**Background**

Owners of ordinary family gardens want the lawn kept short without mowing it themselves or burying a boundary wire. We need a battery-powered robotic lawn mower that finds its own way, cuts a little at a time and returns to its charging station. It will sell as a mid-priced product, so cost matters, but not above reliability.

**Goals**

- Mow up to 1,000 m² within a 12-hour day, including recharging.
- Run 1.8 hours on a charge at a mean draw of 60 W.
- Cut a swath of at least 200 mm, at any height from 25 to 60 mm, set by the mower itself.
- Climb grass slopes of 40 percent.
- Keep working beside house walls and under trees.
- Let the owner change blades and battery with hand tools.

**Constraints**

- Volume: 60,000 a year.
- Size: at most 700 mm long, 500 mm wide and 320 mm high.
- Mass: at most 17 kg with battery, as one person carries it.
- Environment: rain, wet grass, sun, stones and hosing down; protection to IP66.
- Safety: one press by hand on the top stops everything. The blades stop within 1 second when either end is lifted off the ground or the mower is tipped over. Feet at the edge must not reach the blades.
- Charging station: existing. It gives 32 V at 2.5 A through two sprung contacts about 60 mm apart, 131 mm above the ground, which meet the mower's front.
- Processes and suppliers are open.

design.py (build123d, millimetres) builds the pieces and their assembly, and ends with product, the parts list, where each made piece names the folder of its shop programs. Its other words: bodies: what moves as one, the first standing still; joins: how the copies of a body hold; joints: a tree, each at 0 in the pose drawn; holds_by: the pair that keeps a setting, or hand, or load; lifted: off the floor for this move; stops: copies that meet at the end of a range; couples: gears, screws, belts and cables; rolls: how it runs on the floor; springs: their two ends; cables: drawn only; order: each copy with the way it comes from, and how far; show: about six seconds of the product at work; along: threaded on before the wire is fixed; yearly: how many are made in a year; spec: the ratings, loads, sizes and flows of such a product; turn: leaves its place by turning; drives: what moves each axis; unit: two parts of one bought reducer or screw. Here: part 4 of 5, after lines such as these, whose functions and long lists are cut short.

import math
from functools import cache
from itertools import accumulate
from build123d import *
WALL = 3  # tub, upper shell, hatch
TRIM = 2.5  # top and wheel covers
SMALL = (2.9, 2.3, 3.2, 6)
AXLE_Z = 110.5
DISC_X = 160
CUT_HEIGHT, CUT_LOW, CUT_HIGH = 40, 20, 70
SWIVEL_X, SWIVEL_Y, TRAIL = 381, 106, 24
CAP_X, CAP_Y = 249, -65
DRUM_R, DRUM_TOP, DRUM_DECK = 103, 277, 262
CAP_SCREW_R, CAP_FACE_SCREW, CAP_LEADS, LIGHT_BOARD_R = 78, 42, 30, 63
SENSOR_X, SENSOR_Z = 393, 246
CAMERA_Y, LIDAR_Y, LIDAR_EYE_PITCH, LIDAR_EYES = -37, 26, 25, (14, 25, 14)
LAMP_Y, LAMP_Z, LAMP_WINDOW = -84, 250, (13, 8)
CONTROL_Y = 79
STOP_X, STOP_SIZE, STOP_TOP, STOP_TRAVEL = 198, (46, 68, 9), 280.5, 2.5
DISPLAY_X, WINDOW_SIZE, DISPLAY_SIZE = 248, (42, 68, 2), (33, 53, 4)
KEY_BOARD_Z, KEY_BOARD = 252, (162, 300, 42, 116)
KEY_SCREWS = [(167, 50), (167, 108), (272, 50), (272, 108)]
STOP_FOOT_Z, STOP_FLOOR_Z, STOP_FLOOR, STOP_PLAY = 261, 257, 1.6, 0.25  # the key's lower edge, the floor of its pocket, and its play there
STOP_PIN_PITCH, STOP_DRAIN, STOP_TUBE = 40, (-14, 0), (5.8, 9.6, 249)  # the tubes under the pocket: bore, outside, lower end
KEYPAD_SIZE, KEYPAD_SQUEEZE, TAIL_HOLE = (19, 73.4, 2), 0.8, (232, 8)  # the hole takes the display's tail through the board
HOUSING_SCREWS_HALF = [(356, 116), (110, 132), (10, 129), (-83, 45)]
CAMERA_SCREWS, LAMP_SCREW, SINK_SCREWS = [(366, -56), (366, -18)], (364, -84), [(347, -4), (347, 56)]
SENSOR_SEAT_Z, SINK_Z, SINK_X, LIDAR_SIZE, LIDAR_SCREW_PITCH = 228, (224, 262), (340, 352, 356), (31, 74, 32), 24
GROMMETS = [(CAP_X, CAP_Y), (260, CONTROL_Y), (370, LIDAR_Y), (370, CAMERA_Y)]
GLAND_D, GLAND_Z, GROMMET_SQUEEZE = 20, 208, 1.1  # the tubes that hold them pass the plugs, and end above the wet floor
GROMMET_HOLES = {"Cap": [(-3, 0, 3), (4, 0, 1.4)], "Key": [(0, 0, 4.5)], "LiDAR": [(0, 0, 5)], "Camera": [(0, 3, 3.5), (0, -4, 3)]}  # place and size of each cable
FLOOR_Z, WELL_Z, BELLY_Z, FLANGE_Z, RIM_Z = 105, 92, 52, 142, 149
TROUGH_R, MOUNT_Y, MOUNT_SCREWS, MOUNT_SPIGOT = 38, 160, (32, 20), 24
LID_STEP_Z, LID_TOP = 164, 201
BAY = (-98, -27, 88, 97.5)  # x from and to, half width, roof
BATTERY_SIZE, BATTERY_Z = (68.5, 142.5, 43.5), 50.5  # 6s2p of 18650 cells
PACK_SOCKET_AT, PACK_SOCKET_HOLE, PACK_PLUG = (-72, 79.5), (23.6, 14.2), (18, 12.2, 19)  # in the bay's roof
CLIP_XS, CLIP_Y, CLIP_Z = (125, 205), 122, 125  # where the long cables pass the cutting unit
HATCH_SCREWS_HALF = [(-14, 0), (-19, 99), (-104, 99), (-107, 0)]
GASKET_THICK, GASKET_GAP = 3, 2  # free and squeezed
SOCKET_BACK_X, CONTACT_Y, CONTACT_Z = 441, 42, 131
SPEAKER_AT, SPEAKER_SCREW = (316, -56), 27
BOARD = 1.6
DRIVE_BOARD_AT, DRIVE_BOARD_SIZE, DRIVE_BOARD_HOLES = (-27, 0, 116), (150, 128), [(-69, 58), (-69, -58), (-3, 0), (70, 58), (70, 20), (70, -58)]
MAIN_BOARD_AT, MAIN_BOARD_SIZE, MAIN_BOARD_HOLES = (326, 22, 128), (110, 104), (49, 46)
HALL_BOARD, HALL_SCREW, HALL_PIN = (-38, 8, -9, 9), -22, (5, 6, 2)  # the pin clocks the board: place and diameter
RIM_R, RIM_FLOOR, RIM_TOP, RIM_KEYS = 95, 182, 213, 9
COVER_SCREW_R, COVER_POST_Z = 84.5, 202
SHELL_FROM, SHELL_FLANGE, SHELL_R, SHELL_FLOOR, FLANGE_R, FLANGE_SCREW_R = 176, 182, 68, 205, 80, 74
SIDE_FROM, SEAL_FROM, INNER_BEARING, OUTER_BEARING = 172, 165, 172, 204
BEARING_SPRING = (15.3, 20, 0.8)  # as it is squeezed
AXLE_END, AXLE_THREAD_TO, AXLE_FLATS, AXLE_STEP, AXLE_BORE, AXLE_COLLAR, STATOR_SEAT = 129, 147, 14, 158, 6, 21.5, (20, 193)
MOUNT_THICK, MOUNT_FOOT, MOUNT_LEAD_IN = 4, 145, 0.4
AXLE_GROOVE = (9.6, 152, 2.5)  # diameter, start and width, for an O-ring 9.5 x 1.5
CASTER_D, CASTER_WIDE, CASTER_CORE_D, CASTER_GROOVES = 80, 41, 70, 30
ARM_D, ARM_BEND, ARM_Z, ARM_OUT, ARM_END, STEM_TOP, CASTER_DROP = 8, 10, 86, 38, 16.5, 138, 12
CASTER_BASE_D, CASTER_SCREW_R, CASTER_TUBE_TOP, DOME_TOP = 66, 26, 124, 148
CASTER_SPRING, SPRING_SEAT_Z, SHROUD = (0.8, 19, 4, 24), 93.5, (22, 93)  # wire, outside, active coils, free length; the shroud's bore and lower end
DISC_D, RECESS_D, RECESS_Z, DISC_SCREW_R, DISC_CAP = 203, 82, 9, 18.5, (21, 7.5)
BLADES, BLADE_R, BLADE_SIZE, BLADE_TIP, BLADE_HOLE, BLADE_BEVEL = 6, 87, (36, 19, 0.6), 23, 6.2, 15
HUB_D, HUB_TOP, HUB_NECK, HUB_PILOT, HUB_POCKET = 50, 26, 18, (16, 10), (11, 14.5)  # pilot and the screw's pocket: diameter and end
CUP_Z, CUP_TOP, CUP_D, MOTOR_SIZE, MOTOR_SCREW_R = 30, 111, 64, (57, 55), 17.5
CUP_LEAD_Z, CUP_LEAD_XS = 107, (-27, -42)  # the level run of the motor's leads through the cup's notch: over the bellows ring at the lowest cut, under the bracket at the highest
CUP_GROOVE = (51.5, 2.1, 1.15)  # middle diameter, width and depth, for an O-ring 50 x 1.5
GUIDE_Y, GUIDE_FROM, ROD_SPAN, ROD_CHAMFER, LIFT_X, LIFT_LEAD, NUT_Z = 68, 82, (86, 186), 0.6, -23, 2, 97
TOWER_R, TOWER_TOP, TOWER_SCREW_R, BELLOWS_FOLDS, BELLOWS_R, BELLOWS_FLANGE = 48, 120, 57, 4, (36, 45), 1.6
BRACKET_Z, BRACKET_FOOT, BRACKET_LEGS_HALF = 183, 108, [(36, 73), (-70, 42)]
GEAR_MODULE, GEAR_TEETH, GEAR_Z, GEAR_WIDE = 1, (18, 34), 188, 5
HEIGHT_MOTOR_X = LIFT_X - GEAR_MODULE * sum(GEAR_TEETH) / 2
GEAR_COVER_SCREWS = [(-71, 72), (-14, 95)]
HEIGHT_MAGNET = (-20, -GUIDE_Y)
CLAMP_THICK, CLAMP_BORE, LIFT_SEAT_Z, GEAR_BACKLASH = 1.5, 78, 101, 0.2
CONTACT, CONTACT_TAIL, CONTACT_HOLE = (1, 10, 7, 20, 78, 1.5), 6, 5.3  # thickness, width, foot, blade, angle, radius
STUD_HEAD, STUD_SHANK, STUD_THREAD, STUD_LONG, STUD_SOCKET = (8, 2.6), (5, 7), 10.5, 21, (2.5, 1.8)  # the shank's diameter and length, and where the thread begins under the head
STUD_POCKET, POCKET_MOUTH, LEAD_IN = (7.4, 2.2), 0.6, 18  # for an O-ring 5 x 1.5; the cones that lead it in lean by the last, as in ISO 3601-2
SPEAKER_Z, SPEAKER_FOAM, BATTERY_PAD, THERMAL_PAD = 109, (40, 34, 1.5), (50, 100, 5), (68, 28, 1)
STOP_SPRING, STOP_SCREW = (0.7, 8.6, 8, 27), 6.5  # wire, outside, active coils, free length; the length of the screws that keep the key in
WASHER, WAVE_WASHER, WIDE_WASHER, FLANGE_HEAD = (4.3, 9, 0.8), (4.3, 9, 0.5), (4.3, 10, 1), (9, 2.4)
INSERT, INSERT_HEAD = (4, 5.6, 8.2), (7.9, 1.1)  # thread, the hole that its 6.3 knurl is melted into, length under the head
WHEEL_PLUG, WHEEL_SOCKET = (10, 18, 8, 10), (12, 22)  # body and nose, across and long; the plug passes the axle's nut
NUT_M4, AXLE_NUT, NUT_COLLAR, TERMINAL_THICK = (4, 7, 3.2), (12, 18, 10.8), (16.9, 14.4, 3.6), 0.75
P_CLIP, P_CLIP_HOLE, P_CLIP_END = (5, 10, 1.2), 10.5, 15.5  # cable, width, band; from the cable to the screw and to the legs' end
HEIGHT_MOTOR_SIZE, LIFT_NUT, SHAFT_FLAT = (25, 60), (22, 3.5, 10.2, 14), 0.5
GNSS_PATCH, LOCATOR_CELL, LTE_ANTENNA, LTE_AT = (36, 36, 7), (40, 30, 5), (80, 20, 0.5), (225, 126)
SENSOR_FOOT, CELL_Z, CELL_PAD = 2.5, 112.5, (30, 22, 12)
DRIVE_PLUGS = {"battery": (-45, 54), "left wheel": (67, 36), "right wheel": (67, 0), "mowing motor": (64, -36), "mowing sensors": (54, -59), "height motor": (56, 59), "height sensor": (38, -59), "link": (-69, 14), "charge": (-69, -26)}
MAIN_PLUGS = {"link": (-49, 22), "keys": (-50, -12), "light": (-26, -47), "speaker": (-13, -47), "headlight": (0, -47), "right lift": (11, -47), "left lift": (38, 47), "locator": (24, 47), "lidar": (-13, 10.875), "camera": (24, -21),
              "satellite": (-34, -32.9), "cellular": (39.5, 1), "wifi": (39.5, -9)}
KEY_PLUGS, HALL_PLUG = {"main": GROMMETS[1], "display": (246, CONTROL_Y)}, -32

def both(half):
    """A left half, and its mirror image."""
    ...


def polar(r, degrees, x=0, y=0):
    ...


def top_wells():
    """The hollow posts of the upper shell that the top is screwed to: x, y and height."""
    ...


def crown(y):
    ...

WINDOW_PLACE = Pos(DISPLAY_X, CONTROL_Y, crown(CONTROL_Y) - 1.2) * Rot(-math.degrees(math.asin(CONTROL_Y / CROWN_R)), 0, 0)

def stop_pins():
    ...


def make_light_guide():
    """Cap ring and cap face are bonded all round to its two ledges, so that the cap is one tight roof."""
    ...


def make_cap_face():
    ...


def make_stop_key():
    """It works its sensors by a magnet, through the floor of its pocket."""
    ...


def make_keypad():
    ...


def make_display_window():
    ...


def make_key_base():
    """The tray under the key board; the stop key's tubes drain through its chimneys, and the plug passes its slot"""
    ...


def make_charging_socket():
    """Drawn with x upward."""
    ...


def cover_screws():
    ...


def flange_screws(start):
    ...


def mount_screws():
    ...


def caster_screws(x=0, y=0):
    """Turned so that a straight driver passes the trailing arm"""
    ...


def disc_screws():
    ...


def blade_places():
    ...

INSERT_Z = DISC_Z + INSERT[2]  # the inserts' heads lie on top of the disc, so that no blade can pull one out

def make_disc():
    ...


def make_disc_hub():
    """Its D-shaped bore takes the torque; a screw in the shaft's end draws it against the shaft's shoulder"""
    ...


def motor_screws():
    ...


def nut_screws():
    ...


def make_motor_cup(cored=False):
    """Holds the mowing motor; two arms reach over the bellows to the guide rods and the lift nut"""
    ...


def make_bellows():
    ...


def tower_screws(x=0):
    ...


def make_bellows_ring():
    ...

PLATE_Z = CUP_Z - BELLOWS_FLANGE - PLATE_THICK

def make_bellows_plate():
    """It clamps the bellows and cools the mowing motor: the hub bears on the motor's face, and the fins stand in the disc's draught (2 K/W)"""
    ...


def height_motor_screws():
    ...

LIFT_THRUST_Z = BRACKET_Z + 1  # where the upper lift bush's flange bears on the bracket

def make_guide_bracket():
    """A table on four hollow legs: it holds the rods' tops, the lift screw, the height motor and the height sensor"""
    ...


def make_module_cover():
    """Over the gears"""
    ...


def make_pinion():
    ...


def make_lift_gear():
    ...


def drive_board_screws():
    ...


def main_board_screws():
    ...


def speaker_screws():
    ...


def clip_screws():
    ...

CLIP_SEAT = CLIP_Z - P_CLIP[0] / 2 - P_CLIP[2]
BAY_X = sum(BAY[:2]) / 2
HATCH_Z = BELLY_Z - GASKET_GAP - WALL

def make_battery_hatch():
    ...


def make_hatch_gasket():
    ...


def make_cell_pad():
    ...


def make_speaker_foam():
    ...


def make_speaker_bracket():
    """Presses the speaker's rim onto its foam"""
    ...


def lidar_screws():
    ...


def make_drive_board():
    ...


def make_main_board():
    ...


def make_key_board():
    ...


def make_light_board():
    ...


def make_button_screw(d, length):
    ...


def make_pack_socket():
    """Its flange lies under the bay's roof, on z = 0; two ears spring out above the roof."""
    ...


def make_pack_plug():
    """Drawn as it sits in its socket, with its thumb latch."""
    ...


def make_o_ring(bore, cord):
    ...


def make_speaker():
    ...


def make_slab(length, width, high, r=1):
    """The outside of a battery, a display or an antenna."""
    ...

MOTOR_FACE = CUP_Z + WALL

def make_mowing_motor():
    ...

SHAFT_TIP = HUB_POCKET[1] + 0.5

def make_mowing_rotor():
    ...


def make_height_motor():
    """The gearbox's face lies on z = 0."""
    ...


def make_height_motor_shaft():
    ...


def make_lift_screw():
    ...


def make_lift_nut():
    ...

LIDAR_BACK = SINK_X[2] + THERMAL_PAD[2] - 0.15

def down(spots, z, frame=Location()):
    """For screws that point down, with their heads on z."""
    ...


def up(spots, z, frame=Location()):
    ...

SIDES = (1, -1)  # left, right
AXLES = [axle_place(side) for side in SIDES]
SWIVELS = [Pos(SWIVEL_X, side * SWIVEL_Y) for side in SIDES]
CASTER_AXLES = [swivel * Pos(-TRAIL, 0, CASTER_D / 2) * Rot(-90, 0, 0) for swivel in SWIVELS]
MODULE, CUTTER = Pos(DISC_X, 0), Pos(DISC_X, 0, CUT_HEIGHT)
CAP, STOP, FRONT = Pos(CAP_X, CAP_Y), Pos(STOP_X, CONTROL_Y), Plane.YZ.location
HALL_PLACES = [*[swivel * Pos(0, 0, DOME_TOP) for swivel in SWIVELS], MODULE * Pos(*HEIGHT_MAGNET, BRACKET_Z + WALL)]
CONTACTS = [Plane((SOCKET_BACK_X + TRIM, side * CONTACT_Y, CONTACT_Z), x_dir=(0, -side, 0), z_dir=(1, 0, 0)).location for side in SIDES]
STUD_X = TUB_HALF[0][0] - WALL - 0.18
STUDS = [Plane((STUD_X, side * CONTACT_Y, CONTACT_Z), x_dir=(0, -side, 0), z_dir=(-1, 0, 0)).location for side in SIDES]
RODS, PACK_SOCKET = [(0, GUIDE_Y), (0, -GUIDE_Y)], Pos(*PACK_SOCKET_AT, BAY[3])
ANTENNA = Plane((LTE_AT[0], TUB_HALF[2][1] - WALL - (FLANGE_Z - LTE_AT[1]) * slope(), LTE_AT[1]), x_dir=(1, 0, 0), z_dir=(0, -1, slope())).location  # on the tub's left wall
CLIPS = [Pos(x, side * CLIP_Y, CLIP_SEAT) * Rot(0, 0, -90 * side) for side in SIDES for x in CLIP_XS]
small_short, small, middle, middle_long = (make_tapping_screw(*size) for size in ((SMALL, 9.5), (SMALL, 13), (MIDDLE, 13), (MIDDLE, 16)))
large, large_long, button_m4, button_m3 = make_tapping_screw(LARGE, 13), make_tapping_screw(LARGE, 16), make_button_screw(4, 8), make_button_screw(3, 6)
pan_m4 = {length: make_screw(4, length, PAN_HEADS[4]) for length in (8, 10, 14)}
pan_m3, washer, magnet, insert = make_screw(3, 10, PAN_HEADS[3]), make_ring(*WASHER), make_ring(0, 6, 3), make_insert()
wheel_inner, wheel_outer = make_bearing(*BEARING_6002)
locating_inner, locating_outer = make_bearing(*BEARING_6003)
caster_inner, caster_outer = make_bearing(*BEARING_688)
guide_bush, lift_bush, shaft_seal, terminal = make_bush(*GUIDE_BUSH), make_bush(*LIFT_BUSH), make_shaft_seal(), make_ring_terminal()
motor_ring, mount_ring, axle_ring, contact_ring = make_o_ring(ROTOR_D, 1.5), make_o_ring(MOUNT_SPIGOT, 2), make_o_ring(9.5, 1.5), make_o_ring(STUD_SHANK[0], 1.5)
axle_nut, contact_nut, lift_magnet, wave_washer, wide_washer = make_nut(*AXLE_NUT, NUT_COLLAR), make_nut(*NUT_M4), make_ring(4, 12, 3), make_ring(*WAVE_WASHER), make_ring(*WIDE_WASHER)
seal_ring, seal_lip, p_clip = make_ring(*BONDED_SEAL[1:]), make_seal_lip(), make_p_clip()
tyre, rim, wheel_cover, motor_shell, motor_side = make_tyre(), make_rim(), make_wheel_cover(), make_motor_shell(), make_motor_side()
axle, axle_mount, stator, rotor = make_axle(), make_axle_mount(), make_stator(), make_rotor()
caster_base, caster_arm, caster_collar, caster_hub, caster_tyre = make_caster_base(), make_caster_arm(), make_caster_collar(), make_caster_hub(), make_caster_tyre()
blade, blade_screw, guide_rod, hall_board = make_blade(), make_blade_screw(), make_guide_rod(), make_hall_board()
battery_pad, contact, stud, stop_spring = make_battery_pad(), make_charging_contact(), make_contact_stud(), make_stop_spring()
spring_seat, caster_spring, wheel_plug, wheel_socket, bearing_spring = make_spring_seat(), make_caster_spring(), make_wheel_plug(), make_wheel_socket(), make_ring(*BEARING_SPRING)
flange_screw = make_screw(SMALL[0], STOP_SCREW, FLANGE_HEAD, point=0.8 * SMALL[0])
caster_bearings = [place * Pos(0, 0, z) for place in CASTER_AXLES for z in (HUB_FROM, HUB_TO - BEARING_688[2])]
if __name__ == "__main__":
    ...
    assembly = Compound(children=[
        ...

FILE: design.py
        CAP * make_light_guide(),  # Light guide-1
        CAP * make_cap_face(),  # Cap face-1
        CAP * Pos(0, 0, DRUM_DECK) * make_light_board(),  # Light board-1
        CAP * Pos(0, 0, DRUM_DECK + BOARD) * make_slab(*GNSS_PATCH, 4),  # Satellite antenna-1
        *[place * small for place in up([(0, CAP_FACE_SCREW), (0, -CAP_FACE_SCREW)], DRUM_DECK - TRIM, CAP)],  # Cap screw
        STOP * make_stop_key(),  # Stop key-1
        STOP * Pos(0, 0, STOP_FOOT_Z - 1) * magnet,  # Stop magnet-1
        *[place * stop_spring for place in down(stop_pins(), STOP_FLOOR_Z, STOP)],  # Stop spring
        *[place * flange_screw for place in up(stop_pins(), STOP_TUBE[2], STOP)],  # Stop screw
        WINDOW_PLACE * make_display_window(),  # Display window-1
        WINDOW_PLACE * Pos(0, 0, -DISPLAY_SIZE[2]) * make_slab(*DISPLAY_SIZE),  # Display-1
        Location() * make_keypad(),  # Keypad-1
        Pos(0, 0, KEY_BOARD_Z) * make_key_board(),  # Key board-1
        Location() * make_key_base(),  # Key base-1
        *[place * small for place in up(KEY_SCREWS, KEY_BOARD_Z - 2)],  # Key screw

        FRONT * make_charging_socket(),  # Charging socket-1
        *[place * contact for place in CONTACTS],  # Charging contact
        *[place * Pos(0, 0, CONTACT[0]) * stud for place in CONTACTS],  # Contact stud
        *[place * Pos(0, 0, -TRIM - STUD_POCKET[1] / 2) * contact_ring for place in CONTACTS],  # Contact O-ring
        *[place * washer for place in STUDS],  # Contact washer
        *[place * Pos(0, 0, WASHER[2]) * terminal for place in STUDS],  # Ring terminal
        *[place * Pos(0, 0, WASHER[2] + TERMINAL_THICK) * wave_washer for place in STUDS],  # Wave washer
        *[place * Pos(0, 0, WASHER[2] + TERMINAL_THICK + WAVE_WASHER[2]) * contact_nut for place in STUDS],  # Contact nut
        Pos(BAY_X, 0, BATTERY_Z) * make_slab(*BATTERY_SIZE, 4),  # Battery-1
        *[Pos(BAY_X, 0, z) * battery_pad for z in (HATCH_Z, BAY[3] - BATTERY_PAD[2])],  # Battery pad
        PACK_SOCKET * make_pack_socket(),  # Battery socket-1
        PACK_SOCKET * make_pack_plug(),  # Battery plug-1
        *[place * p_clip for place in CLIPS],  # Cable clip
        *[place * large for place in down(clip_screws(), CLIP_SEAT + 2 * P_CLIP[2] + 0.2)],  # Clip screw
        Location() * make_battery_hatch(),  # Battery hatch-1
        Pos(0, 0, BELLY_Z - GASKET_GAP) * make_hatch_gasket(),  # Hatch gasket-1
        *[place * large_long for place in up(both(HATCH_SCREWS_HALF), HATCH_Z)],  # Hatch screw
        Pos(*DRIVE_BOARD_AT) * make_drive_board(),  # Drive board-1
        Pos(*MAIN_BOARD_AT) * make_main_board(),  # Main board-1
        *[place * small_short for place in down(drive_board_screws(), DRIVE_BOARD_AT[2] + BOARD) + down(main_board_screws(), MAIN_BOARD_AT[2] + BOARD)],  # Board screw
        *[place * hall_board for place in HALL_PLACES],  # Hall board
        *[place * Pos(HALL_SCREW, 0, BOARD) * small_short for place in HALL_PLACES],  # Hall board screw
        Pos(*MAIN_BOARD_AT[:2], CELL_Z) * make_slab(*LOCATOR_CELL),  # Locator cell-1
        Pos(*MAIN_BOARD_AT) * Pos(0, 0, -CELL_PAD[2]) * make_cell_pad(),  # Cell pad-1
        Pos(*SPEAKER_AT, FLOOR_Z + WALL) * make_speaker_foam(),  # Speaker foam-1
        Pos(*SPEAKER_AT, SPEAKER_Z) * Rot(180, 0, 0) * make_speaker(),  # Speaker-1
        Pos(*SPEAKER_AT, SPEAKER_Z) * make_speaker_bracket(),  # Speaker bracket-1
        *[place * small_short for place in down(speaker_screws(), SPEAKER_Z + 9)],  # Speaker screw

        *[place * axle_mount for place in AXLES],  # Axle mount
        *[place * Pos(0, 0, MOUNT_Y - 0.8) * mount_ring for place in AXLES],  # Mount O-ring
        *[spot * large for place in AXLES for spot in down(mount_screws(), MOUNT_Y + MOUNT_THICK, place)],  # Mount screw
        *[place * axle for place in AXLES],  # Axle
        *[place * Pos(0, 0, AXLE_GROOVE[1] + AXLE_GROOVE[2] / 2) * axle_ring for place in AXLES],  # Axle O-ring
        *[place * Pos(0, 0, MOUNT_FOOT) * Rot(180, 0, 0) * axle_nut for place in AXLES],  # Axle nut
        *[place * stator for place in AXLES],  # Wheel stator
        *[place * rotor for place in AXLES],  # Wheel rotor
        *[place * Pos(0, 0, INNER_BEARING) * locating_inner for place in AXLES],  # Locating bearing inner ring
        *[place * Pos(0, 0, INNER_BEARING) * locating_outer for place in AXLES],  # Locating bearing outer ring
        *[place * Pos(0, 0, OUTER_BEARING) * wheel_inner for place in AXLES],  # Wheel bearing inner ring
        *[place * Pos(0, 0, OUTER_BEARING) * wheel_outer for place in AXLES],  # Wheel bearing outer ring
        *[place * Pos(0, 0, OUTER_BEARING - BEARING_SPRING[2]) * bearing_spring for place in AXLES],  # Bearing wave washer
        *[place * wheel_plug for place in AXLES],  # Wheel plug
        *[place * wheel_socket for place in AXLES],  # Wheel socket
        *[place * Pos(0, 0, SEAL_FROM) * shaft_seal for place in AXLES],  # Axle seal
        *[place * motor_shell for place in AXLES],  # Motor shell
        *[place * motor_side for place in AXLES],  # Motor side
        *[place * Pos(0, 0, SHELL_FROM + 0.6) * motor_ring for place in AXLES],  # Motor O-ring
        *[spot * pan_m4[10] for place in AXLES for spot in up(flange_screws(42), SIDE_FROM, place)],  # Motor side screw
        *[place * rim for place in AXLES],  # Rim
        *[spot * pan_m4[8] for place in AXLES for spot in down(flange_screws(6), RIM_FLOOR + WALL, place)],  # Rim screw
        *[place * tyre for place in AXLES],  # Tyre
        *[place * wheel_cover for place in AXLES],  # Wheel cover
        *[spot * small for place in AXLES for spot in up(cover_screws(), COVER_POST_Z - TRIM, place)],  # Wheel cover screw

        *[place * caster_base for place in SWIVELS],  # Caster base
        *[spot * middle for place in SWIVELS for spot in up(caster_screws(), FLOOR_Z - WALL, place)],  # Caster screw
        *[spot * guide_bush for place in SWIVELS for spot in up([(0, 0)], FLOOR_Z - WALL, place) + down([(0, 0)], CASTER_TUBE_TOP, place)],  # Caster bush
        *[place * caster_arm for place in SWIVELS],  # Caster arm
        *[place * spring_seat for place in SWIVELS],  # Spring seat
        *[place * Pos(0, 0, SPRING_SEAT_Z) * caster_spring for place in SWIVELS],  # Caster spring
        *[place * Pos(0, 0, ARM_BEND - ARM_OUT) * caster_collar for place in CASTER_AXLES],  # Caster collar
        *[place * Pos(0, 0, STEM_TOP) * lift_magnet for place in SWIVELS],  # Lift magnet
        *[spot * button_m4 for place, axis in zip(SWIVELS, CASTER_AXLES) for spot in (place * Pos(0, 0, STEM_TOP + 3), axis * Pos(0, 0, ARM_END + WIDE_WASHER[2]))],  # Caster arm screw
        *[place * Pos(0, 0, ARM_END) * wide_washer for place in CASTER_AXLES],  # Caster washer
        *[place * caster_inner for place in caster_bearings],  # Caster bearing inner ring
        *[place * caster_outer for place in caster_bearings],  # Caster bearing outer ring
        *[place * caster_hub for place in CASTER_AXLES],  # Caster hub
        *[place * caster_tyre for place in CASTER_AXLES],  # Caster tyre

        CUTTER * make_motor_cup(),  # Motor cup-1
        CUTTER * Pos(0, 0, MOTOR_FACE - CUP_GROOVE[2] / 2) * make_o_ring(50, 1.5),  # Cup O-ring-1
        CUTTER * make_mowing_motor(),  # Mowing motor-1
        CUTTER * make_mowing_rotor(),  # Mowing motor rotor-1
        CUTTER * make_bellows(),  # Bellows-1
        CUTTER * make_bellows_plate(),  # Bellows plate-1
        *[place * pan_m4[14] for place in up(motor_screws(), PLATE_Z, CUTTER)],  # Mowing motor screw
        MODULE * Pos(0, 0, TOWER_TOP + BELLOWS_FLANGE) * make_bellows_ring(),  # Bellows ring-1
        *[place * middle for place in down(tower_screws(), TOWER_TOP + BELLOWS_FLANGE + CLAMP_THICK, MODULE)],  # Bellows screw
        *[place * guide_bush for place in up(RODS, GUIDE_FROM, CUTTER) + down(RODS, CUP_TOP, CUTTER)],  # Guide bush
        *[place * guide_rod for place in down(RODS, ROD_SPAN[0], MODULE)],  # Guide rod
        CUTTER * Pos(*HEIGHT_MAGNET, CUP_TOP - 3) * magnet,  # Height magnet-1
        CUTTER * Pos(LIFT_X, GUIDE_Y, NUT_Z) * make_lift_nut(),  # Lift nut-1
        *[place * small for place in up(nut_screws(), NUT_Z, CUTTER)],  # Lift nut screw
        MODULE * Pos(LIFT_X, GUIDE_Y) * make_lift_screw(),  # Lift screw-1
        *[place * lift_bush for place in down([(LIFT_X, GUIDE_Y)], LIFT_SEAT_Z, MODULE) + up([(LIFT_X, GUIDE_Y)], LIFT_THRUST_Z, MODULE)],  # Lift bush
        MODULE * make_guide_bracket(),  # Guide bracket-1
        *[place * middle for place in down(both(BRACKET_LEGS_HALF), BRACKET_FOOT + TRIM, MODULE)],  # Bracket screw
        MODULE * Pos(HEIGHT_MOTOR_X, GUIDE_Y, BRACKET_Z) * make_height_motor(),  # Height motor-1
        MODULE * Pos(HEIGHT_MOTOR_X, GUIDE_Y, BRACKET_Z) * make_height_motor_shaft(),  # Height motor shaft-1
        *[place * button_m3 for place in down(height_motor_screws(), BRACKET_Z + WALL, MODULE)],  # Height motor screw
        MODULE * Pos(HEIGHT_MOTOR_X, GUIDE_Y, GEAR_Z) * make_pinion(),  # Pinion-1
        MODULE * Pos(LIFT_X, GUIDE_Y, GEAR_Z) * make_lift_gear(),  # Lift gear-1
        MODULE * make_module_cover(),  # Module cover-1
        *[place * small_short for place in down(GEAR_COVER_SCREWS, BRACKET_Z + WALL + 2, MODULE)],  # Module cover screw
        CUTTER * make_disc_hub(),  # Disc hub-1
        CUTTER * Pos(0, 0, HUB_POCKET[1] - WIDE_WASHER[2]) * wide_washer,  # Hub washer-1
        CUTTER * Pos(0, 0, HUB_POCKET[1] - WIDE_WASHER[2]) * Rot(180, 0, 0) * make_button_screw(4, 10),  # Hub screw-1
        CUTTER * make_disc(),  # Disc-1
        *[place * button_m4 for place in up(disc_screws(), RECESS_Z, CUTTER)],  # Disc screw
        *[CUTTER * place * Pos(0, 0, INSERT_Z) * insert for place in blade_places()],  # Blade insert
        *[CUTTER * place * blade for place in blade_places()],  # Blade
        *[CUTTER * place * blade_screw for place in blade_places()],  # Blade screw
    ])


# ---------------------------------------------------------------- The product
BLUE_GREY, BLACK, ORANGE, RED = "#b4bfcc plastic", "#1c1d1f plastic", "#ff5a14 plastic", "#e0282d plastic"
X, Y, Z = [1, 0, 0], [0, 1, 0], [0, 0, 1]
BACK, RIGHT, BELOW = [-1, 0, 0], [0, -1, 0], [0, 0, -1]
SIDE_NAMES = ("left", "right")


def made(material, finish, *names, **more):
    return {name: {"folder": name.lower().replace(" ", "_"), "material": material, "finish": finish, **more} for name in names}


def bought(what, *names, **more):
    return {name: {"bought": what, **more} for name in names}


def fastener(what, *names):
    return bought(what, *names, material="stainless steel", finish="stainless steel")  # A2, as it works in wet grass


def copies(piece, count=1, lot=0):
    """The names of a piece's copies: the first count of them, or a later lot of that many."""
    return [f"{piece}-{lot * count + k + 1}" for k in range(count)]


def tapped(d, pitch, spots, z0, z1):
    return [{"male": False, "d": d, "pitch": pitch, "from": [x, y, z0], "to": [x, y, z1]} for x, y in spots]


def put(names, way=None, travel=30):
    step = {"put": names if isinstance(names, list) else [names]}
    return step if way is None else {**step, "from": way, "travel": travel}

def group(name, steps, way, travel):
    """Built aside, and then put on."""
    return [{"group": name, "steps": steps}, put("@" + name, way, travel)]


def bearing(kind, k):
    return [f"{kind} bearing inner ring-{k}", f"{kind} bearing outer ring-{k}"]


def wheel_steps(k):
    """Each bearing is pressed into its housing first; the locating one then goes on the axle by a tube on its inner ring, before the seal."""
    out, inward, n = [0, SIDES[k], 0], [0, -SIDES[k], 0], k + 1
    wheel = [put(f"Axle-{n}"), put(f"Wheel stator-{n}", out), *group(f"motor side {n}", [put(f"Motor side-{n}"), put(bearing("Locating", n), out, 15), put(f"Motor O-ring-{n}", out, 10)], inward, 60),
             put(f"Axle seal-{n}", inward, 50), put(f"Bearing wave washer-{n}", out, 15),
             *group(f"motor shell {n}", [put(f"Motor shell-{n}"), put(bearing("Wheel", n), inward, 45), put(f"Wheel rotor-{n}", inward)], out, 45), put(copies("Motor side screw", 5, k), inward, 15),
             put(f"Rim-{n}", out, 45), put(copies("Rim screw", 5, k), out, 35), put(f"Tyre-{n}", out, 45), put(f"Wheel cover-{n}", out), put(copies("Wheel cover screw", 5, k), inward, 45),
             put(f"Axle O-ring-{n}", inward, 30), put(f"Wheel plug-{n}", inward, 15)]
    return [put(f"Mount O-ring-{n}", out, 10), put(f"Axle mount-{n}", out, 25), put(copies("Mount screw", 4, k), out, 20), *group(f"wheel {n}", wheel, out, 70), put(f"Axle nut-{n}", inward, 50), put(f"Wheel socket-{n}", inward, 15)]


def caster_steps(k):
    n = k + 1
    wheel = [put(f"Caster hub-{n}"), {"put": [f"Caster tyre-{n}"], "in_place": "poured"},
             put(bearing("Caster", 2 * n - 1), RIGHT, 10), put(bearing("Caster", 2 * n), Y, 10)]
    base = [put(f"Caster base-{n}"), put(f"Caster bush-{2 * n - 1}", BELOW, 10), put(f"Caster bush-{2 * n}", Z, 10)]
    caster = [put(f"Caster arm-{n}"), put(f"Spring seat-{n}", Z, 50), put(f"Caster spring-{n}", Z, 50), *group(f"caster base {n}", base, Z, 50), put(f"Lift magnet-{n}", Z, 10), put(f"Caster arm screw-{2 * n - 1}", Z, 15)]
    return [*group(f"caster {n}", caster, BELOW, 50), put(copies("Caster screw", 3, k), BELOW, 90), put(f"Caster collar-{n}", Y, 50), *group(f"caster wheel {n}", wheel, Y, 45),
            put(f"Caster washer-{n}", Y, 10), put(f"Caster arm screw-{2 * n}", Y, 15), put(f"Hall board-{n}", Z, 10), put(f"Hall board screw-{n}", Z, 15)]


CARRIER_STEPS = [put("Motor cup-1"), put(copies("Guide bush", 2), BELOW, 10), put(copies("Guide bush", 2, 1), Z, 10), put("Height magnet-1", Z, 10), put(["Lift nut-1", "Lift screw-1"], BELOW, 50), put(copies("Lift nut screw", 2), BELOW, 15),
                 put("Cup O-ring-1", Z, 85), put(["Mowing motor-1", "Mowing motor rotor-1"], Z, 110), *group("bellows", [put("Bellows-1"), put("Bellows ring-1", Z, 10)], BELOW, 85), put("Bellows plate-1", BELOW), put(copies("Mowing motor screw", 4), BELOW, 20)]
BRACKET_STEPS = [put("Guide bracket-1"), put("Lift bush-2", BELOW, 15), put(["Height motor-1", "Height motor shaft-1"], BELOW, 15), put(copies("Height motor screw", 2), Z, 10), put("Hall board-3", Z, 10), put("Hall board screw-3", Z, 15)]
DISC_STEPS = [put("Disc-1"), put(copies("Blade insert", BLADES), Z, 10), put(copies("Blade", BLADES), BELOW, 10), put(copies("Blade screw", BLADES), BELOW, 10)]
LIDAR_STEPS = [put("LiDAR-1"), put("Thermal pad-1", BACK, 10), put("Heat sink-1", BACK, 10), put(copies("LiDAR screw", 2), BACK, 25)]
HOUSING_STEPS = [put("Top housing-1"), put("Sensor bezel-1", Z, 45), {"group": "lidar", "steps": LIDAR_STEPS}, {"put": ["@lidar"], "path": [[-5, 0, 0], [0, 0, 50]]}, put(copies("Heat sink screw", 2), BELOW, 35),
                 {"put": ["Camera-1", "Headlight-1"], "path": [[-8, 0, 0], [0, 0, 50]]}, put(copies("Sensor screw", 3), Z, 50)]
CAP_STEPS = [put("Cap drum-1"), put("Light board-1", Z, 20), put("Satellite antenna-1", Z, 20), put("Light guide-1", Z, 20), put("Cap face-1", Z, 25), put(copies("Cap screw", 2), BELOW, 20)]
COVER_STEPS = [put("Top cover-1"), put("Display window-1", Z, 10), put("Display-1", BELOW, 25), put(copies("Stop spring", 2), Z, 25),
               *group("stop key", [put("Stop key-1"), put("Stop magnet-1", BELOW, 20)], Z, 40), put(copies("Stop screw", 2), BELOW, 15), *group("keys", [put("Key board-1"), put("Keypad-1", Z, 10)], BELOW, 25),
               put("Key base-1", BELOW, 15), put(copies("Key screw", 4), BELOW, 25)]
WELL_STEPS = [step for n in range(1, len(top_wells()) + 1) for step in group(f"sealed screw {n}", [put(f"Top screw-{n}"), put([f"Bonded seal ring-{n}", f"Bonded seal lip-{n}"], Z, 15)], BELOW, 125)]
TOP_STEPS = [put("Upper shell-1"), put("Vent membrane-1", Z, 10), put("Body-1", Z, 140), *group("housing", HOUSING_STEPS, Z, 70), put(copies("Housing screw", 2 * len(HOUSING_SCREWS_HALF)), Z, 75),
             *group("cap", CAP_STEPS, Z, 80), put("Grip-1", Z, 25), *group("cover", COVER_STEPS, Z, 50), put("Cap ring-1", Z, 30), *WELL_STEPS, put([f"{name} grommet-1" for name in GROMMET_HOLES], BELOW, 65)]


def on_board(origin, spot, way=BELOW):
    """The end of a cable in a socket; it comes from above."""
    return ["frame", [origin[0] + spot[0], origin[1] + spot[1], origin[2] + BOARD], way]


def drive_plug(name):
    return on_board(DRIVE_BOARD_AT, DRIVE_PLUGS[name])


def main_plug(name):
    return on_board(MAIN_BOARD_AT, MAIN_PLUGS[name])


def through(name, k=0):
    """The stations of a cable on its way down through its hole in a grommet."""
    (x, y), (dx, dy, _) = dict(zip(GROMMET_HOLES, GROMMETS))[name], GROMMET_HOLES[name][k]
    return [[[x + dx, y + dy, z], BELOW] for z in (GLAND_Z + 1, LID_TOP - WALL - 4)]


def clipped(y, way):
    """The stations of a cable through the two clips of one side."""
    return [[[x + way * reach, y, CLIP_Z], [way, 0, 0]] for x, reach in zip(CLIP_XS[::way], (-8, 8))]


def looped(name, k, z, far, across):
    """The stations of a cable through its grommet, along x under the lid at the height z, and round a turn at far into the lane at across."""
    *_, ((x, y, top), _) = stations = through(name, k)
    way = math.copysign(1, far - x)
    return [*stations, [[x + way * (top - z), y, z], [way, 0, 0]], [[far, y, z], [way, 0, 0]], [[far + way * abs(across - y) / 2, (y + across) / 2, z], [0, across - y, 0]], [[far, across, z], [-way, 0, 0]]]


def cable(d, *stations, finish="black rubber"):
    """A station is a body, a point and a direction, or a point of the frame and a direction."""
    return {"d": d, "finish": finish, "through": [s if isinstance(s[0], str) else ["frame", *s] for s in stations]}


product = {
    "name": "Robot lawn mower with LiDAR",
    "yearly": 60000,
    "pieces": {
        **made("ASA", BLUE_GREY, "Body", "Rear sill"),
        **made("ASA", BLACK, "Top housing", "Top cover", "Cap drum", "Cap face", "Wheel cover", "Charging socket"),
        **made("ASA", RED, "Stop key"),
        **made("ABS", "#c9ccd0 paint", "Cap ring"),
        **made("ABS", BLACK, "Chassis", "Battery hatch", "Key base", "Module cover", "Speaker bracket"),
        **made("PC-ABS", BLACK, "Upper shell", "Grip"),
        **made("PC", "#0c0c0e plastic", "Sensor bezel"),
        **made("PC", "#5fd35a plastic", "Light guide"),
        **made("PC", "clear", "Display window"),
        **made("PP", BLACK, "Skirt", "Rear bumper", "Front cover"),
        **made("PP-GF30", BLACK, "Rim", "Disc"),
        **made("PA6-GF30", BLACK, "Caster base", "Caster hub", "Motor cup", "Guide bracket"),
        **made("acetal (POM)", BLACK, "Caster collar", "Spring seat"),
        **made("acetal (POM)", "white plastic", "Pinion", "Lift gear"),
        **made("TPU", ORANGE, "Tyre"),
        **made("TPU", "black rubber", "Caster tyre"),
        **made("silicone", "black rubber", "Keypad"),
        **made("silicone", "grey rubber", "Thermal pad"),
        **made("foam", "black foam", "Shell seal"),  # closed-cell EPDM sponge
        **made("rubber EPDM", "black rubber", "Bellows"),
        **made("foam", "black foam", "Hatch gasket", "Battery pad", "Cell pad", "Speaker foam"),  # closed-cell EPDM sponge with a glued back
        **made("aluminium A380", "black paint", "Motor shell", "Motor side", "Axle mount", "Bellows plate"),
        **made("aluminium 6061-T6", "black paint", "Disc hub"),
        **made("aluminium 6063-T6", "aluminium", "Heat sink"),
        **made("stainless steel 303", "stainless steel", "Axle", threads=[{"male": True, "d": AXLE_NUT[0], "pitch": 1.25, "from": [0, 0, AXLE_END], "to": [0, 0, AXLE_THREAD_TO]}]),
        **made("stainless steel 304", "stainless steel", "Caster arm", "Guide rod", "Blade screw", "Bellows ring", "Stop spring", "Caster spring"),
        **made("stainless steel 420", "stainless steel", "Blade"),
        **made("brass C260", "nickel", "Charging contact"),
        **made("brass C260", "nickel", "Contact stud", threads=[{"male": True, "d": 4, "pitch": 0.7, "from": [0, 0, -STUD_THREAD], "to": [0, 0, -STUD_LONG]}]),
        **made("FR4", "green", "Drive board", "Main board", "Key board", "Light board", "Hall board"),  # key board and light board lie outside the sealed room, under a conformal coat
        **fastener("TAPPING 2.9x9.5", "Board screw", "Hall board screw", "Speaker screw", "Module cover screw"),
        **fastener("TAPPING 2.9x13", "Sensor screw", "Cap screw", "Key screw", "Wheel cover screw", "Lift nut screw"),
        **fastener("TAPPING 3.5x13", "Skirt screw", "Front cover screw", "Top screw", "Heat sink screw", "Caster screw", "Bellows screw", "Bracket screw"),
        **fastener("TAPPING 3.5x16", "Shell screw", "Bumper screw", "Housing screw"),
        **fastener("TAPPING 4.2x13", "Mount screw", "Clip screw"),
        **fastener("TAPPING 4.2x16", "Hatch screw"),
        # Screws that go into metal have a locking patch
        **fastener("ISO7045 M3x10", "LiDAR screw"),
        **fastener("ISO7045 M4x8", "Rim screw"),
        **fastener("ISO7045 M4x10", "Motor side screw"),
        **fastener("ISO7045 M4x14", "Mowing motor screw"),
        **fastener("ISO7380 M3x6", "Height motor screw"),
        **fastener("ISO7380 M4x8", "Caster arm screw", "Disc screw"),
        **fastener("ISO7380 M4x10", "Hub screw"),
        **fastener("ISO4032 M4", "Contact nut"),
        **fastener("ISO10511 M12x1.25", "Axle nut"),
        **fastener("ISO7089 M4", "Contact washer"),
        **fastener("DIN137 M4", "Wave washer"),
        **bought("washer 4.3 x 10 x 1, stainless", "Caster washer", "Hub washer", material="stainless steel", finish="stainless steel", grams=0.5),
        **bought("flange-head thread-forming screw 2.9 x 6.5, head 9, stainless", "Stop screw", material="stainless steel", finish="stainless steel", grams=1, threads=[{"male": True, "d": SMALL[0], "pitch": -1.1, "from": [0, 0, 0], "to": [0, 0, -STOP_SCREW]}]),
        **bought("headed heat-set insert M4 x 8.2, knurl 6.3, for a 5.6 hole", "Blade insert", material="brass", finish="brass", grams=1.4, threads=tapped(4, 0.7, [(0, 0)], INSERT_HEAD[1], -INSERT[2])),
        **bought("ball bearing 6003-2RS, 17 x 35 x 10", "Locating bearing inner ring", "Locating bearing outer ring", material="bearing steel", finish="steel"),
        **bought("wave washer 15.3 x 20 x 0.25, 1.8 high free, 50 N at 0.8", "Bearing wave washer", material="spring steel", finish="steel", grams=0.3),
        **bought("keyed in-line hub motor plug 10, 9 ways, 3 x 15 A, IP66", "Wheel plug", material="TPU", finish="black rubber", grams=4),
        **bought("keyed in-line hub motor socket 12, 9 ways, 3 x 15 A, IP66", "Wheel socket", material="TPU", finish="black rubber", grams=4),
        **bought("ball bearing 6002-2RS, 15 x 32 x 9", "Wheel bearing inner ring", "Wheel bearing outer ring", material="bearing steel", finish="steel"),
        **bought("ball bearing 688-2RS, 8 x 16 x 5", "Caster bearing inner ring", "Caster bearing outer ring", material="bearing steel", finish="steel"),
        **bought("ORING 128x1.5", "Motor O-ring"),
        **bought("ORING 50x1.5", "Cup O-ring"),
        **bought("ORING 9.5x1.5", "Axle O-ring"),
        **bought("ORING 24x2", "Mount O-ring"),
        **bought("ORING 5x1.5", "Contact O-ring"),
        # Each magnet's north pole faces its sensor: up on casters and cup, down in the stop key
        **bought("MAGNET 6x3", "Stop magnet", "Height magnet"),
        **bought("ring magnet 12 x 4 x 3, magnetised along, neodymium", "Lift magnet", material="neodymium magnet", finish="nickel", grams=2.3),
        **bought("rotary shaft seal 17 x 28 x 7, type A, nbr", "Axle seal", material="rubber", finish="black rubber", grams=5.5),
        **bought("flanged sintered bush 8 x 12 x 8, flange 16 x 2", "Caster bush", "Guide bush", material="sintered bronze", finish="bronze", grams=4.5),
        **bought("flanged sintered bush 5 x 9 x 5, flange 13 x 2", "Lift bush", material="sintered bronze", finish="bronze", grams=2.4),
        **bought("split rubber cable seal for a 20 mm hole, pierced to suit", *[f"{name} grommet" for name in GROMMET_HOLES], material="rubber", finish="black rubber", grams=5),
        **bought("self-centring bonded seal M3.5, 7.2 x 1, stainless and nbr", "Bonded seal ring", material="stainless steel", finish="stainless steel", grams=0.15),
        **bought("self-centring bonded seal M3.5, 7.2 x 1, stainless and nbr", "Bonded seal lip", material="rubber", finish="black rubber", grams=0.01),
        **bought("nylon P-clip 5 mm, 10 wide, M4, black", "Cable clip", material="PA6", finish=BLACK, grams=0.6, flexible=True),
        **bought("panel socket, 6 ways at 5.7 mm, 23 A a way, with snap ears", "Battery socket", material="PA6", finish="white plastic", grams=9),
        **bought("latching plug, 6 ways at 5.7 mm, 23 A a way", "Battery plug", material="PA6", finish="white plastic", grams=6),
        **bought("ring lug M4 for 0.75 mm2 wire", "Ring terminal", material="copper, tinned", finish="tin", grams=0.6),
        **bought("self-adhesive pressure vent 17, a membrane on a polyester ring", "Vent membrane", material="polyester", finish="white plastic", grams=0.1),
        **bought("frameless brushless outer-rotor motor 128 x 20, 24 V, 4.5 N m, with Hall sensors", "Wheel stator", material="electrical steel and copper", finish="copper", grams=850),
        **bought("frameless brushless outer-rotor motor 128 x 20, 24 V, 4.5 N m, with Hall sensors", "Wheel rotor", material="steel and neodymium", finish="zinc steel", grams=350),
        **bought("sealed brushless motor 57 x 55, 24 V 135 W, 3400 rpm, with Hall sensors and thermistor", "Mowing motor", material="aluminium", finish="black paint", grams=480, threads=tapped(4, 0.7, motor_screws(), MOTOR_FACE, MOTOR_FACE + 8)),
        **bought("sealed brushless motor 57 x 55, 24 V 135 W, 3400 rpm, with Hall sensors and thermistor", "Mowing motor rotor", material="steel", finish="steel", grams=170, threads=tapped(4, 0.7, [(0, 0)], SHAFT_TIP, SHAFT_TIP + 10)),
        **bought("gear motor 25 mm, 24 V 5 W, 200 rpm, 0.15 N m, with encoder", "Height motor", material="steel", finish="zinc steel", grams=95, threads=tapped(3, 0.5, [(0, y - GUIDE_Y) for _, y in height_motor_screws()], 0, -5)),
        **bought("gear motor 25 mm, 24 V 5 W, 200 rpm, 0.15 N m, with encoder", "Height motor shaft", material="steel", finish="steel", grams=3),
        **bought("lead screw Tr8 x 2, 96 long with turned ends, and flanged nut", "Lift screw", material="stainless steel", finish="stainless steel", grams=28),
        **bought("lead screw Tr8 x 2, 96 long with turned ends, and flanged nut", "Lift nut", material="brass", finish="brass", grams=12),
        **bought("lithium-ion battery pack 21.6 V 5.1 Ah 110 Wh, with protection board, fuse and thermistor", "Battery", material="ABS", finish="#30343c plastic", grams=700),
        **bought("lithium pouch cell 3.7 V 600 mAh, with protection board and thermistor", "Locator cell", material="aluminium foil", finish="aluminium", grams=12),
        **bought("solid-state LiDAR module 12 V 4 W, 70 m, IP67", "LiDAR", material="aluminium and glass", finish="#1b2350 plastic", grams=120, threads=tapped(3, 0.5, lidar_screws(), LIDAR_BACK, LIDAR_BACK + 7)),
        **bought("colour camera module 140 degrees, 5 V 1 W, IP67", "Camera", material="PC and glass", finish="#101014 plastic", grams=18),
        **bought("LED headlight module 12 V 1 W, IP67", "Headlight", material="PC", finish="#d8dce0 plastic", grams=8),
        **bought("LCD module 2 inch, 53 x 33 x 4, 3.3 V", "Display", material="glass", finish="#3a3d44 plastic", grams=14),
        **bought("ceramic GNSS patch antenna 36 x 36 x 7", "Satellite antenna", material="ceramic", finish="#d9c9a8 plastic", grams=30),
        **bought("self-adhesive LTE and Wi-Fi film antenna 80 x 20, with two leads", "Cellular antenna", material="polyimide", finish=BLACK, grams=2),
        **bought("waterproof loudspeaker 40 mm, 8 ohm 1 W", "Speaker", material="zinc steel", finish="zinc steel", grams=11),
    },
    "bodies": {
        "frame": ["Chassis-1"],
        **{f"{side} wheel": [name for piece, count in (("Motor shell", 1), ("Motor side", 1), ("Wheel rotor", 1), ("Axle seal", 1), ("Motor O-ring", 1), ("Locating bearing outer ring", 1), ("Wheel bearing outer ring", 1), ("Motor side screw", 5),
                                                       ("Rim", 1), ("Rim screw", 5), ("Tyre", 1), ("Wheel cover", 1), ("Wheel cover screw", 5)) for name in copies(piece, count, k)] for k, side in enumerate(SIDE_NAMES)},
        **{f"{side} caster": [name for piece, count in (("Caster arm", 1), ("Spring seat", 1), ("Caster collar", 1), ("Lift magnet", 1), ("Caster arm screw", 2), ("Caster washer", 1), ("Caster bearing inner ring", 2)) for name in copies(piece, count, k)]
           for k, side in enumerate(SIDE_NAMES)},
        **{f"{side} caster wheel": copies("Caster hub", 1, k) + copies("Caster tyre", 1, k) + copies("Caster bearing outer ring", 2, k) for k, side in enumerate(SIDE_NAMES)},
        "carrier": ["Motor cup-1", "Cup O-ring-1", "Mowing motor-1", "Bellows plate-1", "Height magnet-1", "Lift nut-1", *copies("Mowing motor screw", 4), *copies("Guide bush", 4), *copies("Lift nut screw", 2)],
        "disc": ["Mowing motor rotor-1", "Disc hub-1", "Hub washer-1", "Hub screw-1", "Disc-1", *copies("Disc screw", 3), *copies("Blade insert", BLADES), *copies("Blade screw", BLADES)],
        **{f"blade {k + 1}": [f"Blade-{k + 1}"] for k in range(BLADES)},
        "lift screw": ["Lift screw-1", "Lift gear-1"],
        "pinion": ["Height motor shaft-1", "Pinion-1"],
        "stop key": ["Stop key-1", "Stop magnet-1", *copies("Stop screw", 2)],
    },
    "joins": [
        *[[f"{a}-{n}", f"{b}-{n}", how] for n in (1, 2) for a, b, how in (("Wheel stator", "Axle", "press"), ("Wheel rotor", "Motor shell", "glue"), ("Axle seal", "Motor side", "press"), ("Tyre", "Rim", "press"), ("Caster tyre", "Caster hub", "overmould"))],
        *[[f"{a}-{n}", f"{b}-{n}", "press"] for n in (1, 2) for a, b in (("Locating bearing inner ring", "Axle"), ("Locating bearing outer ring", "Motor side"), ("Wheel bearing outer ring", "Motor shell"), ("Wheel plug", "Axle"),
                                                                        ("Wheel socket", "Wheel plug"), ("Spring seat", "Caster arm"), ("Caster collar", "Caster arm"))],
        *[[f"{a}-{k}", f"{b}-{(k + 1) // 2}", "press"] for k in range(1, 5) for a, b in (("Caster bush", "Caster base"), ("Caster bearing inner ring", "Caster arm"), ("Caster bearing outer ring", "Caster hub"))],
        *[[name, "Motor cup-1", "press"] for name in copies("Guide bush", 4)],
        *[[name, "Chassis-1", "press"] for name in ("Guide rod-1", "Lift bush-1")],
        *[[name, "Disc-1", "press"] for name in copies("Blade insert", BLADES)],  # knurled, and melted in
        *[[f"{name} grommet-1", "Upper shell-1", "press"] for name in GROMMET_HOLES],  # their holes are drawn as the cables stretch them
        ["Keypad-1", "Key board-1", "press"], ["Lift bush-2", "Guide bracket-1", "press"], ["Pinion-1", "Height motor shaft-1", "press"], ["Lift gear-1", "Lift screw-1", "press"],
        *[[a + "-1", b + "-1", "glue"] for a, b in (("Height magnet", "Motor cup"), ("Stop magnet", "Stop key"), ("Display window", "Top cover"), ("Display", "Display window"), ("Vent membrane", "Upper shell"), ("Cellular antenna", "Chassis"),
                                                    ("Cap ring", "Light guide"), ("Cap face", "Light guide"),
                                                    ("Satellite antenna", "Light board"), ("Cell pad", "Main board"), ("Hatch gasket", "Battery hatch"), ("Battery pad", "Battery hatch"))],
        ["Battery pad-2", "Chassis-1", "glue"], ["Battery socket-1", "Chassis-1", "snap"], ["Battery plug-1", "Battery socket-1", "snap"],
    ],
    "joints": [
        *[{"name": f"{name} wheel", "type": "hinge", "on": "frame", "moves": f"{name} wheel", "at": [0, side * INNER_BEARING, AXLE_Z], "axis": Y} for name, side in zip(SIDE_NAMES, SIDES)],
        # Spring and weight drive a caster out when the mower is lifted, and take its magnet away from the Hall sensor
        *[{"name": f"{name} caster", "type": "turn-slide", "on": "frame", "moves": f"{name} caster", "at": [SWIVEL_X, side * SWIVEL_Y, FLOOR_Z], "axis": Z, "range": {"slide": [-CASTER_DROP, 0], "turn": [-180, 180]}, "lifted": True, "holds_by": "load"}
          for name, side in zip(SIDE_NAMES, SIDES)],
        *[{"name": f"{name} caster wheel", "type": "hinge", "on": f"{name} caster", "moves": f"{name} caster wheel", "at": [SWIVEL_X - TRAIL, side * SWIVEL_Y, CASTER_D / 2], "axis": Y} for name, side in zip(SIDE_NAMES, SIDES)],
        {"name": "height", "type": "slide", "on": "frame", "moves": "carrier", "at": [DISC_X, GUIDE_Y, CUT_HEIGHT + NUT_Z], "axis": Z, "range": [CUT_LOW - CUT_HEIGHT, CUT_HIGH - CUT_HEIGHT]},
        {"name": "lift screw", "type": "hinge", "on": "frame", "moves": "lift screw", "at": [DISC_X + LIFT_X, GUIDE_Y, BRACKET_Z], "axis": Z},
        {"name": "height motor", "type": "hinge", "on": "frame", "moves": "pinion", "at": [DISC_X + HEIGHT_MOTOR_X, GUIDE_Y, BRACKET_Z], "axis": Z},
        {"name": "disc", "type": "hinge", "on": "carrier", "moves": "disc", "at": [DISC_X, 0, CUT_HEIGHT + MOTOR_FACE], "axis": Z},
        *[{"name": f"blade {k + 1}", "type": "hinge", "on": "disc", "moves": f"blade {k + 1}", "at": [*polar(BLADE_R, k * 360 / BLADES, DISC_X), CUT_HEIGHT], "axis": Z} for k in range(BLADES)],
        {"name": "stop key", "type": "slide", "on": "frame", "moves": "stop key", "at": [STOP_X, CONTROL_Y, STOP_TOP], "axis": Z, "range": [-STOP_TRAVEL, 0]},
    ],
    "stops": [
        {"joint": "height", "at": CUT_LOW - CUT_HEIGHT, "between": ["Guide bush-1", "Chassis-1"]},
        {"joint": "height", "at": CUT_HIGH - CUT_HEIGHT, "between": ["Guide bush-3", "Guide bracket-1"]},
        *[stop for k, side in enumerate(SIDE_NAMES) for stop in ({"joint": f"{side} caster.slide", "at": 0, "between": [f"Spring seat-{k + 1}", f"Caster bush-{2 * k + 1}"]},
                                                                 {"joint": f"{side} caster.slide", "at": -CASTER_DROP, "between": [f"Lift magnet-{k + 1}", f"Caster bush-{2 * k + 2}"]})],
        {"joint": "stop key", "at": 0, "between": ["Stop screw-1", "Top cover-1"]},
        {"joint": "stop key", "at": -STOP_TRAVEL, "between": ["Stop key-1", "Top cover-1"]},
    ],
    "couples": [
        {"follows": "lift screw", "drive": "height", "ratio": -360 / LIFT_LEAD, "between": ["Lift screw-1", "Lift nut-1"], "unit": True},
        {"follows": "height motor", "drive": "lift screw", "ratio": -GEAR_TEETH[1] / GEAR_TEETH[0], "between": ["Pinion-1", "Lift gear-1"]},
    ],
    "drives": [
        *[{"joint": f"{side} wheel", "by": [f"Wheel stator-{k + 1}", f"Wheel rotor-{k + 1}"], "rated": 4.5, "peak": 9, "speed": 270} for k, side in enumerate(SIDE_NAMES)],
        {"joint": "disc", "by": ["Mowing motor-1", "Mowing motor rotor-1"], "rated": 0.38, "peak": 0.8, "speed": 15000},  # held at 2500 rpm down to a pack of 18 V
        {"joint": "height", "by": ["Height motor-1", "Height motor shaft-1"], "rated": 200, "peak": 240, "speed": 3.2},
    ],
    "rolls": {"along": X, "wheels": [[f"{side} {kind}", f"{tread}-{k + 1}"] for kind, tread in (("wheel", "Tyre"), ("caster wheel", "Caster tyre")) for k, side in enumerate(SIDE_NAMES)]},
    "springs": [{"copy": f"Stop spring-{k + 1}", "from": ["frame", [STOP_X + x, CONTROL_Y + y, STOP_FLOOR_Z]], "to": ["stop key", [STOP_X + x, CONTROL_Y + y, STOP_TOP - 2]]} for k, (x, y) in enumerate(stop_pins())]
               + [{"copy": f"Caster spring-{k + 1}", "from": ["frame", [SWIVEL_X, side * SWIVEL_Y, FLOOR_Z - WALL]], "to": [f"{SIDE_NAMES[k]} caster", [SWIVEL_X, side * SWIVEL_Y, SPRING_SEAT_Z]]} for k, side in enumerate(SIDES)]
               + [{"copy": "Bellows-1", "from": ["frame", [DISC_X, 0, TOWER_TOP]], "to": ["carrier", [DISC_X, 0, CUT_HEIGHT + CUP_Z]]}],  # the bellows only folds between its clamps and carries nothing
    # Supply rails:
    #   21.6 V, 20 A blade fuse: from the battery through its plugs (two contacts of 23 A for each pole) to three switches on the drive board. Switched off, the mower draws only their leakage.
    #     Wheel switch: the two wheel bridges (4 A, 8 A peak each, on contacts of 9 and 15 A) and the height motor's bridge (0.3 A).
    #     Blade switch: the mowing bridge (6.5 A, 13 A peak, and 31 A dying away in 0.15 s when it brakes, on contacts of 23 A). A comparator on each bridge holds its peak current.
    #     Main switch, 3 A fuse: the drive board's logic and, by the link cable, the main board (0.7 A). The second key or the station turns it on, and the drive board's controller holds it.
    #   32 V, 2.5 A, 4 A fuse: from the station through the two contacts and the charging leads (0.75 mm2) to the charger on the drive board, which gives the pack 2.7 A up to 25.2 V, between 3 and 45 deg C.
    #   12 V, 1 A: made on the main board for LiDAR, headlight and light ring, and on the drive board for the gate drivers. 4 V and 5 V, 2 A each: made on the main board, for computer, speaker and camera.
    #   3.3 V: made on the drive board and on the main board, for their logic and for the Hall boards, key board and display that hang on them.
    #   3.7 V: the locator cell keeps the cellular module alive; its thermistor is on its charger.
    # A wheel motor's cable holds three phases and its Hall sensors. The mowing motor has one cable for its phases, and one for Hall sensors and thermistor. The height motor's cable holds its encoder too.
    # Plugs are alike only where a swap harms nothing: the two wheels, the two casters, the two lights and the antennas.
    # The stop key's two channels reach the drive board by the link cable, and are latched there. Past both controllers, one opens the wheel and blade switches, and the other shorts the windings of wheels and disc and stops the height motor.
    # The disc is cut in the same two ways half a second after either caster has dropped or the tilt switch has opened, at 30 degrees: lifted by the tail, the wheels are then 180 off the ground.
    # There is no holding brake. Once the stop key is let go, the main board's controller may free the wheel bridges alone to hold the mower on a slope, for as long as it sees the mower stand still.
    "cables": [
        # The battery's leads have slack enough to draw it out of the bay before it is unplugged
        *[lead for k, d, colour in ((1, 2.8, "red rubber"), (0, 1.2, "white rubber"), (-1, 2.8, "black rubber")) for x, y in [(PACK_SOCKET_AT[0] - 5 * k, PACK_SOCKET_AT[1])] for lead in (
            cable(d, [[-44 + 4 * k, BATTERY_SIZE[1] / 2, 88], Y], [[-44 + 4 * k, y, 79], BELOW], [[-59, y, 57 - 4 * k], BACK], [[x, y, BAY[3] - 1 - PACK_PLUG[2]], Z], finish=colour),
            cable(d, [[x, y, BAY[3] + 14], Z], [[x, y, 138], Z], [[x, y - 13, 151], RIGHT], on_board(DRIVE_BOARD_AT, (DRIVE_PLUGS["battery"][0] - 5 * k, DRIVE_PLUGS["battery"][1])), finish=colour))],
        *[lead for name, side in zip(SIDE_NAMES, SIDES) for lead in (
            cable(5, [[30, side * 189, AXLE_Z], BACK], [[15, side * 189, AXLE_Z], BACK], [[0, side * 174, AXLE_Z], [0, -side, 0]], [[0, side * (AXLE_END + 8), AXLE_Z], [0, -side, 0]]),
            cable(5, [[0, side * (AXLE_END - WHEEL_PLUG[1] - WHEEL_SOCKET[1]), AXLE_Z], [0, -side, 0]], [[0, side * 72, 128], Z], [[18, side * 42 + 12, 166], [1, -side, 0]], drive_plug(f"{name} wheel")))],
        *[cable(d, ["carrier", [DISC_X - 8, y, CUT_HEIGHT + MOTOR_FACE + MOTOR_SIZE[1]], Z], *[["carrier", [DISC_X + x, y, CUT_HEIGHT + CUP_LEAD_Z], BACK] for x in CUP_LEAD_XS],
                [[56, turn, 156], [-1, -1, 0]], drive_plug(name)) for name, d, y, turn in (("mowing motor", 5, 2.5, -20), ("mowing sensors", 3, -3, -32))],
        cable(3, [[DISC_X + HEIGHT_MOTOR_X, GUIDE_Y, BRACKET_Z - HEIGHT_MOTOR_SIZE[1]], BELOW], [[DISC_X + HEIGHT_MOTOR_X - 14, GUIDE_Y, 110], BACK], [[70, 66, 126], [-1, 0, 1]], [[44, 62, 144], BACK], drive_plug("height motor")),
        cable(3, [[DISC_X + HEIGHT_MAGNET[0] + HALL_PLUG, HEIGHT_MAGNET[1], BRACKET_Z + WALL + BOARD + 1.6], BACK], [[70, HEIGHT_MAGNET[1], 189], BACK], [[30, -64, 176], [-1, 0, -1]], drive_plug("height sensor")),
        cable(5, on_board(DRIVE_BOARD_AT, DRIVE_PLUGS["link"], Z), [[-70, 34, 168], [1, 1, 0]], [[40, 104, 155], X], *clipped(CLIP_Y, 1), [[246, 100, 140], [1, -3, 1]], [[262, 64, 156], [1, -2, 0]], main_plug("link")),
        *[cable(1.8, [[STUD_X - 2.5, side * (CONTACT_Y - 17), CONTACT_Z], [0, -side, 0]], [[408, 3 * side, 118], BACK], [[376 - 2 * side, -56 + 2 * side, 124], [-1, -1, 0]], [[300, -112 + 2 * side, 122], BACK], *clipped(1.25 * side - CLIP_Y, -1),
                [[-10, -96 + 2 * side, 165], BACK], [[-78, -46 + 2 * side, 152], [-1, 1, -0.5]], on_board(DRIVE_BOARD_AT, (DRIVE_PLUGS["charge"][0], DRIVE_PLUGS["charge"][1] + 2 * side)), finish=colour)
          for side, colour in zip(SIDES, ("red rubber", "black rubber"))],
        *[cable(3, [[SWIVEL_X + HALL_PLUG, side * SWIVEL_Y, DOME_TOP + BOARD + 1.6], BACK], [[334, side * 92, 152], [0, -side, 0]], [[x, y, 154], [1, -side, 0]], main_plug(f"{name} lift"))
          for name, side, x, y in zip(SIDE_NAMES, SIDES, (346, 335), (76, -42))],
        # The six leads from the top lie in long loops: the top lifts 250 clear of the tub, and they are plugged in sight
        cable(5, [[*GROMMETS[2], SENSOR_Z - LIDAR_SIZE[2] / 2], BELOW], *looped("LiDAR", 0, 176, 234, 62), [[292, 54, 172], [3, -1, 0]], main_plug("lidar")),
        cable(3.5, [[GROMMETS[3][0], CAMERA_Y + 3, SENSOR_SEAT_Z], BELOW], *looped("Camera", 0, 178, 230, 0), [[322, 0, 174], X], main_plug("camera")),
        cable(3, [[LAMP_SCREW[0] + 12, LAMP_Y, SENSOR_SEAT_Z], BELOW], [[376, -74, 218.5], Y], [[371, -51, 218.5], Y], *looped("Camera", 1, 168, 226, -16), [[304, -19, 164], X], main_plug("headlight")),
        cable(3, [[CAP_X - CAP_LEADS, CAP_Y, DRUM_DECK], BELOW], *looped("Cap", 0, 174, 348, -97), [[304, -97, 170], BACK], [[288, -78, 164], Y], [[297, -44, 156], Y], main_plug("light")),
        cable(1.4, [[CAP_X + GNSS_PATCH[0] / 2, CAP_Y, DRUM_DECK + 7], X], [[CAP_X + CAP_LEADS, CAP_Y, DRUM_DECK], BELOW], *looped("Cap", 1, 182, 348, -106), [[296, -106, 178], BACK], [[278, -84, 164], Y], [[288, -28, 152], Y], main_plug("satellite")),
        cable(4.5, [[*KEY_PLUGS["main"], KEY_BOARD_Z], BELOW], *looped("Key", 0, 176, 326, 113), [[256, 113, 172], BACK], [[236, 92, 167], RIGHT], [[252, 34, 164], [1, -1, 0]], main_plug("keys")),
        # The display's tail goes through the key board, and is plugged from below
        cable(0.3, [[DISPLAY_X - 14, CONTROL_Y, crown(CONTROL_Y) - 5.2], BELOW], [[TAIL_HOLE[0], CONTROL_Y, KEY_BOARD_Z], BELOW], [[TAIL_HOLE[0] + 5, CONTROL_Y, KEY_BOARD_Z - 6], X], [[*KEY_PLUGS["display"], KEY_BOARD_Z - 0.5], [1, 0, 0.3]], finish="#c8862a plastic"),
        *[cable(1.4, [[LTE_AT[0] + LTE_ANTENNA[0] / 2 - 4, ANTENNA.position.Y - 1.2, LTE_AT[1] + 3 * side], [1, -0.3, 0]], [[306, 104, 140 + 2 * side], [1, -1, 0.2]], [[352 - 4 * side, 40, 146], [1, -3, 0]], main_plug(name))
          for name, side in zip(("wifi", "cellular"), SIDES)],
        cable(3, [[*SPEAKER_AT, SPEAKER_Z + 5.5], Z], [[SPEAKER_AT[0] - 1, -41, 150], Y], main_plug("speaker")),
        *[cable(1.2, [[MAIN_BOARD_AT[0] + 2 * k + 14, MAIN_BOARD_AT[1] + LOCATOR_CELL[1] / 2, CELL_Z + 2.5], Y], [[346 + 2 * k, 81, 128], Z], [[349 + 2 * k, 75, 144], RIGHT],
                on_board(MAIN_BOARD_AT, (MAIN_PLUGS["locator"][0] + 2 * k, MAIN_PLUGS["locator"][1])), finish=colour) for k, colour in ((-1, "red rubber"), (0, "white rubber"), (1, "black rubber"))],
    ],
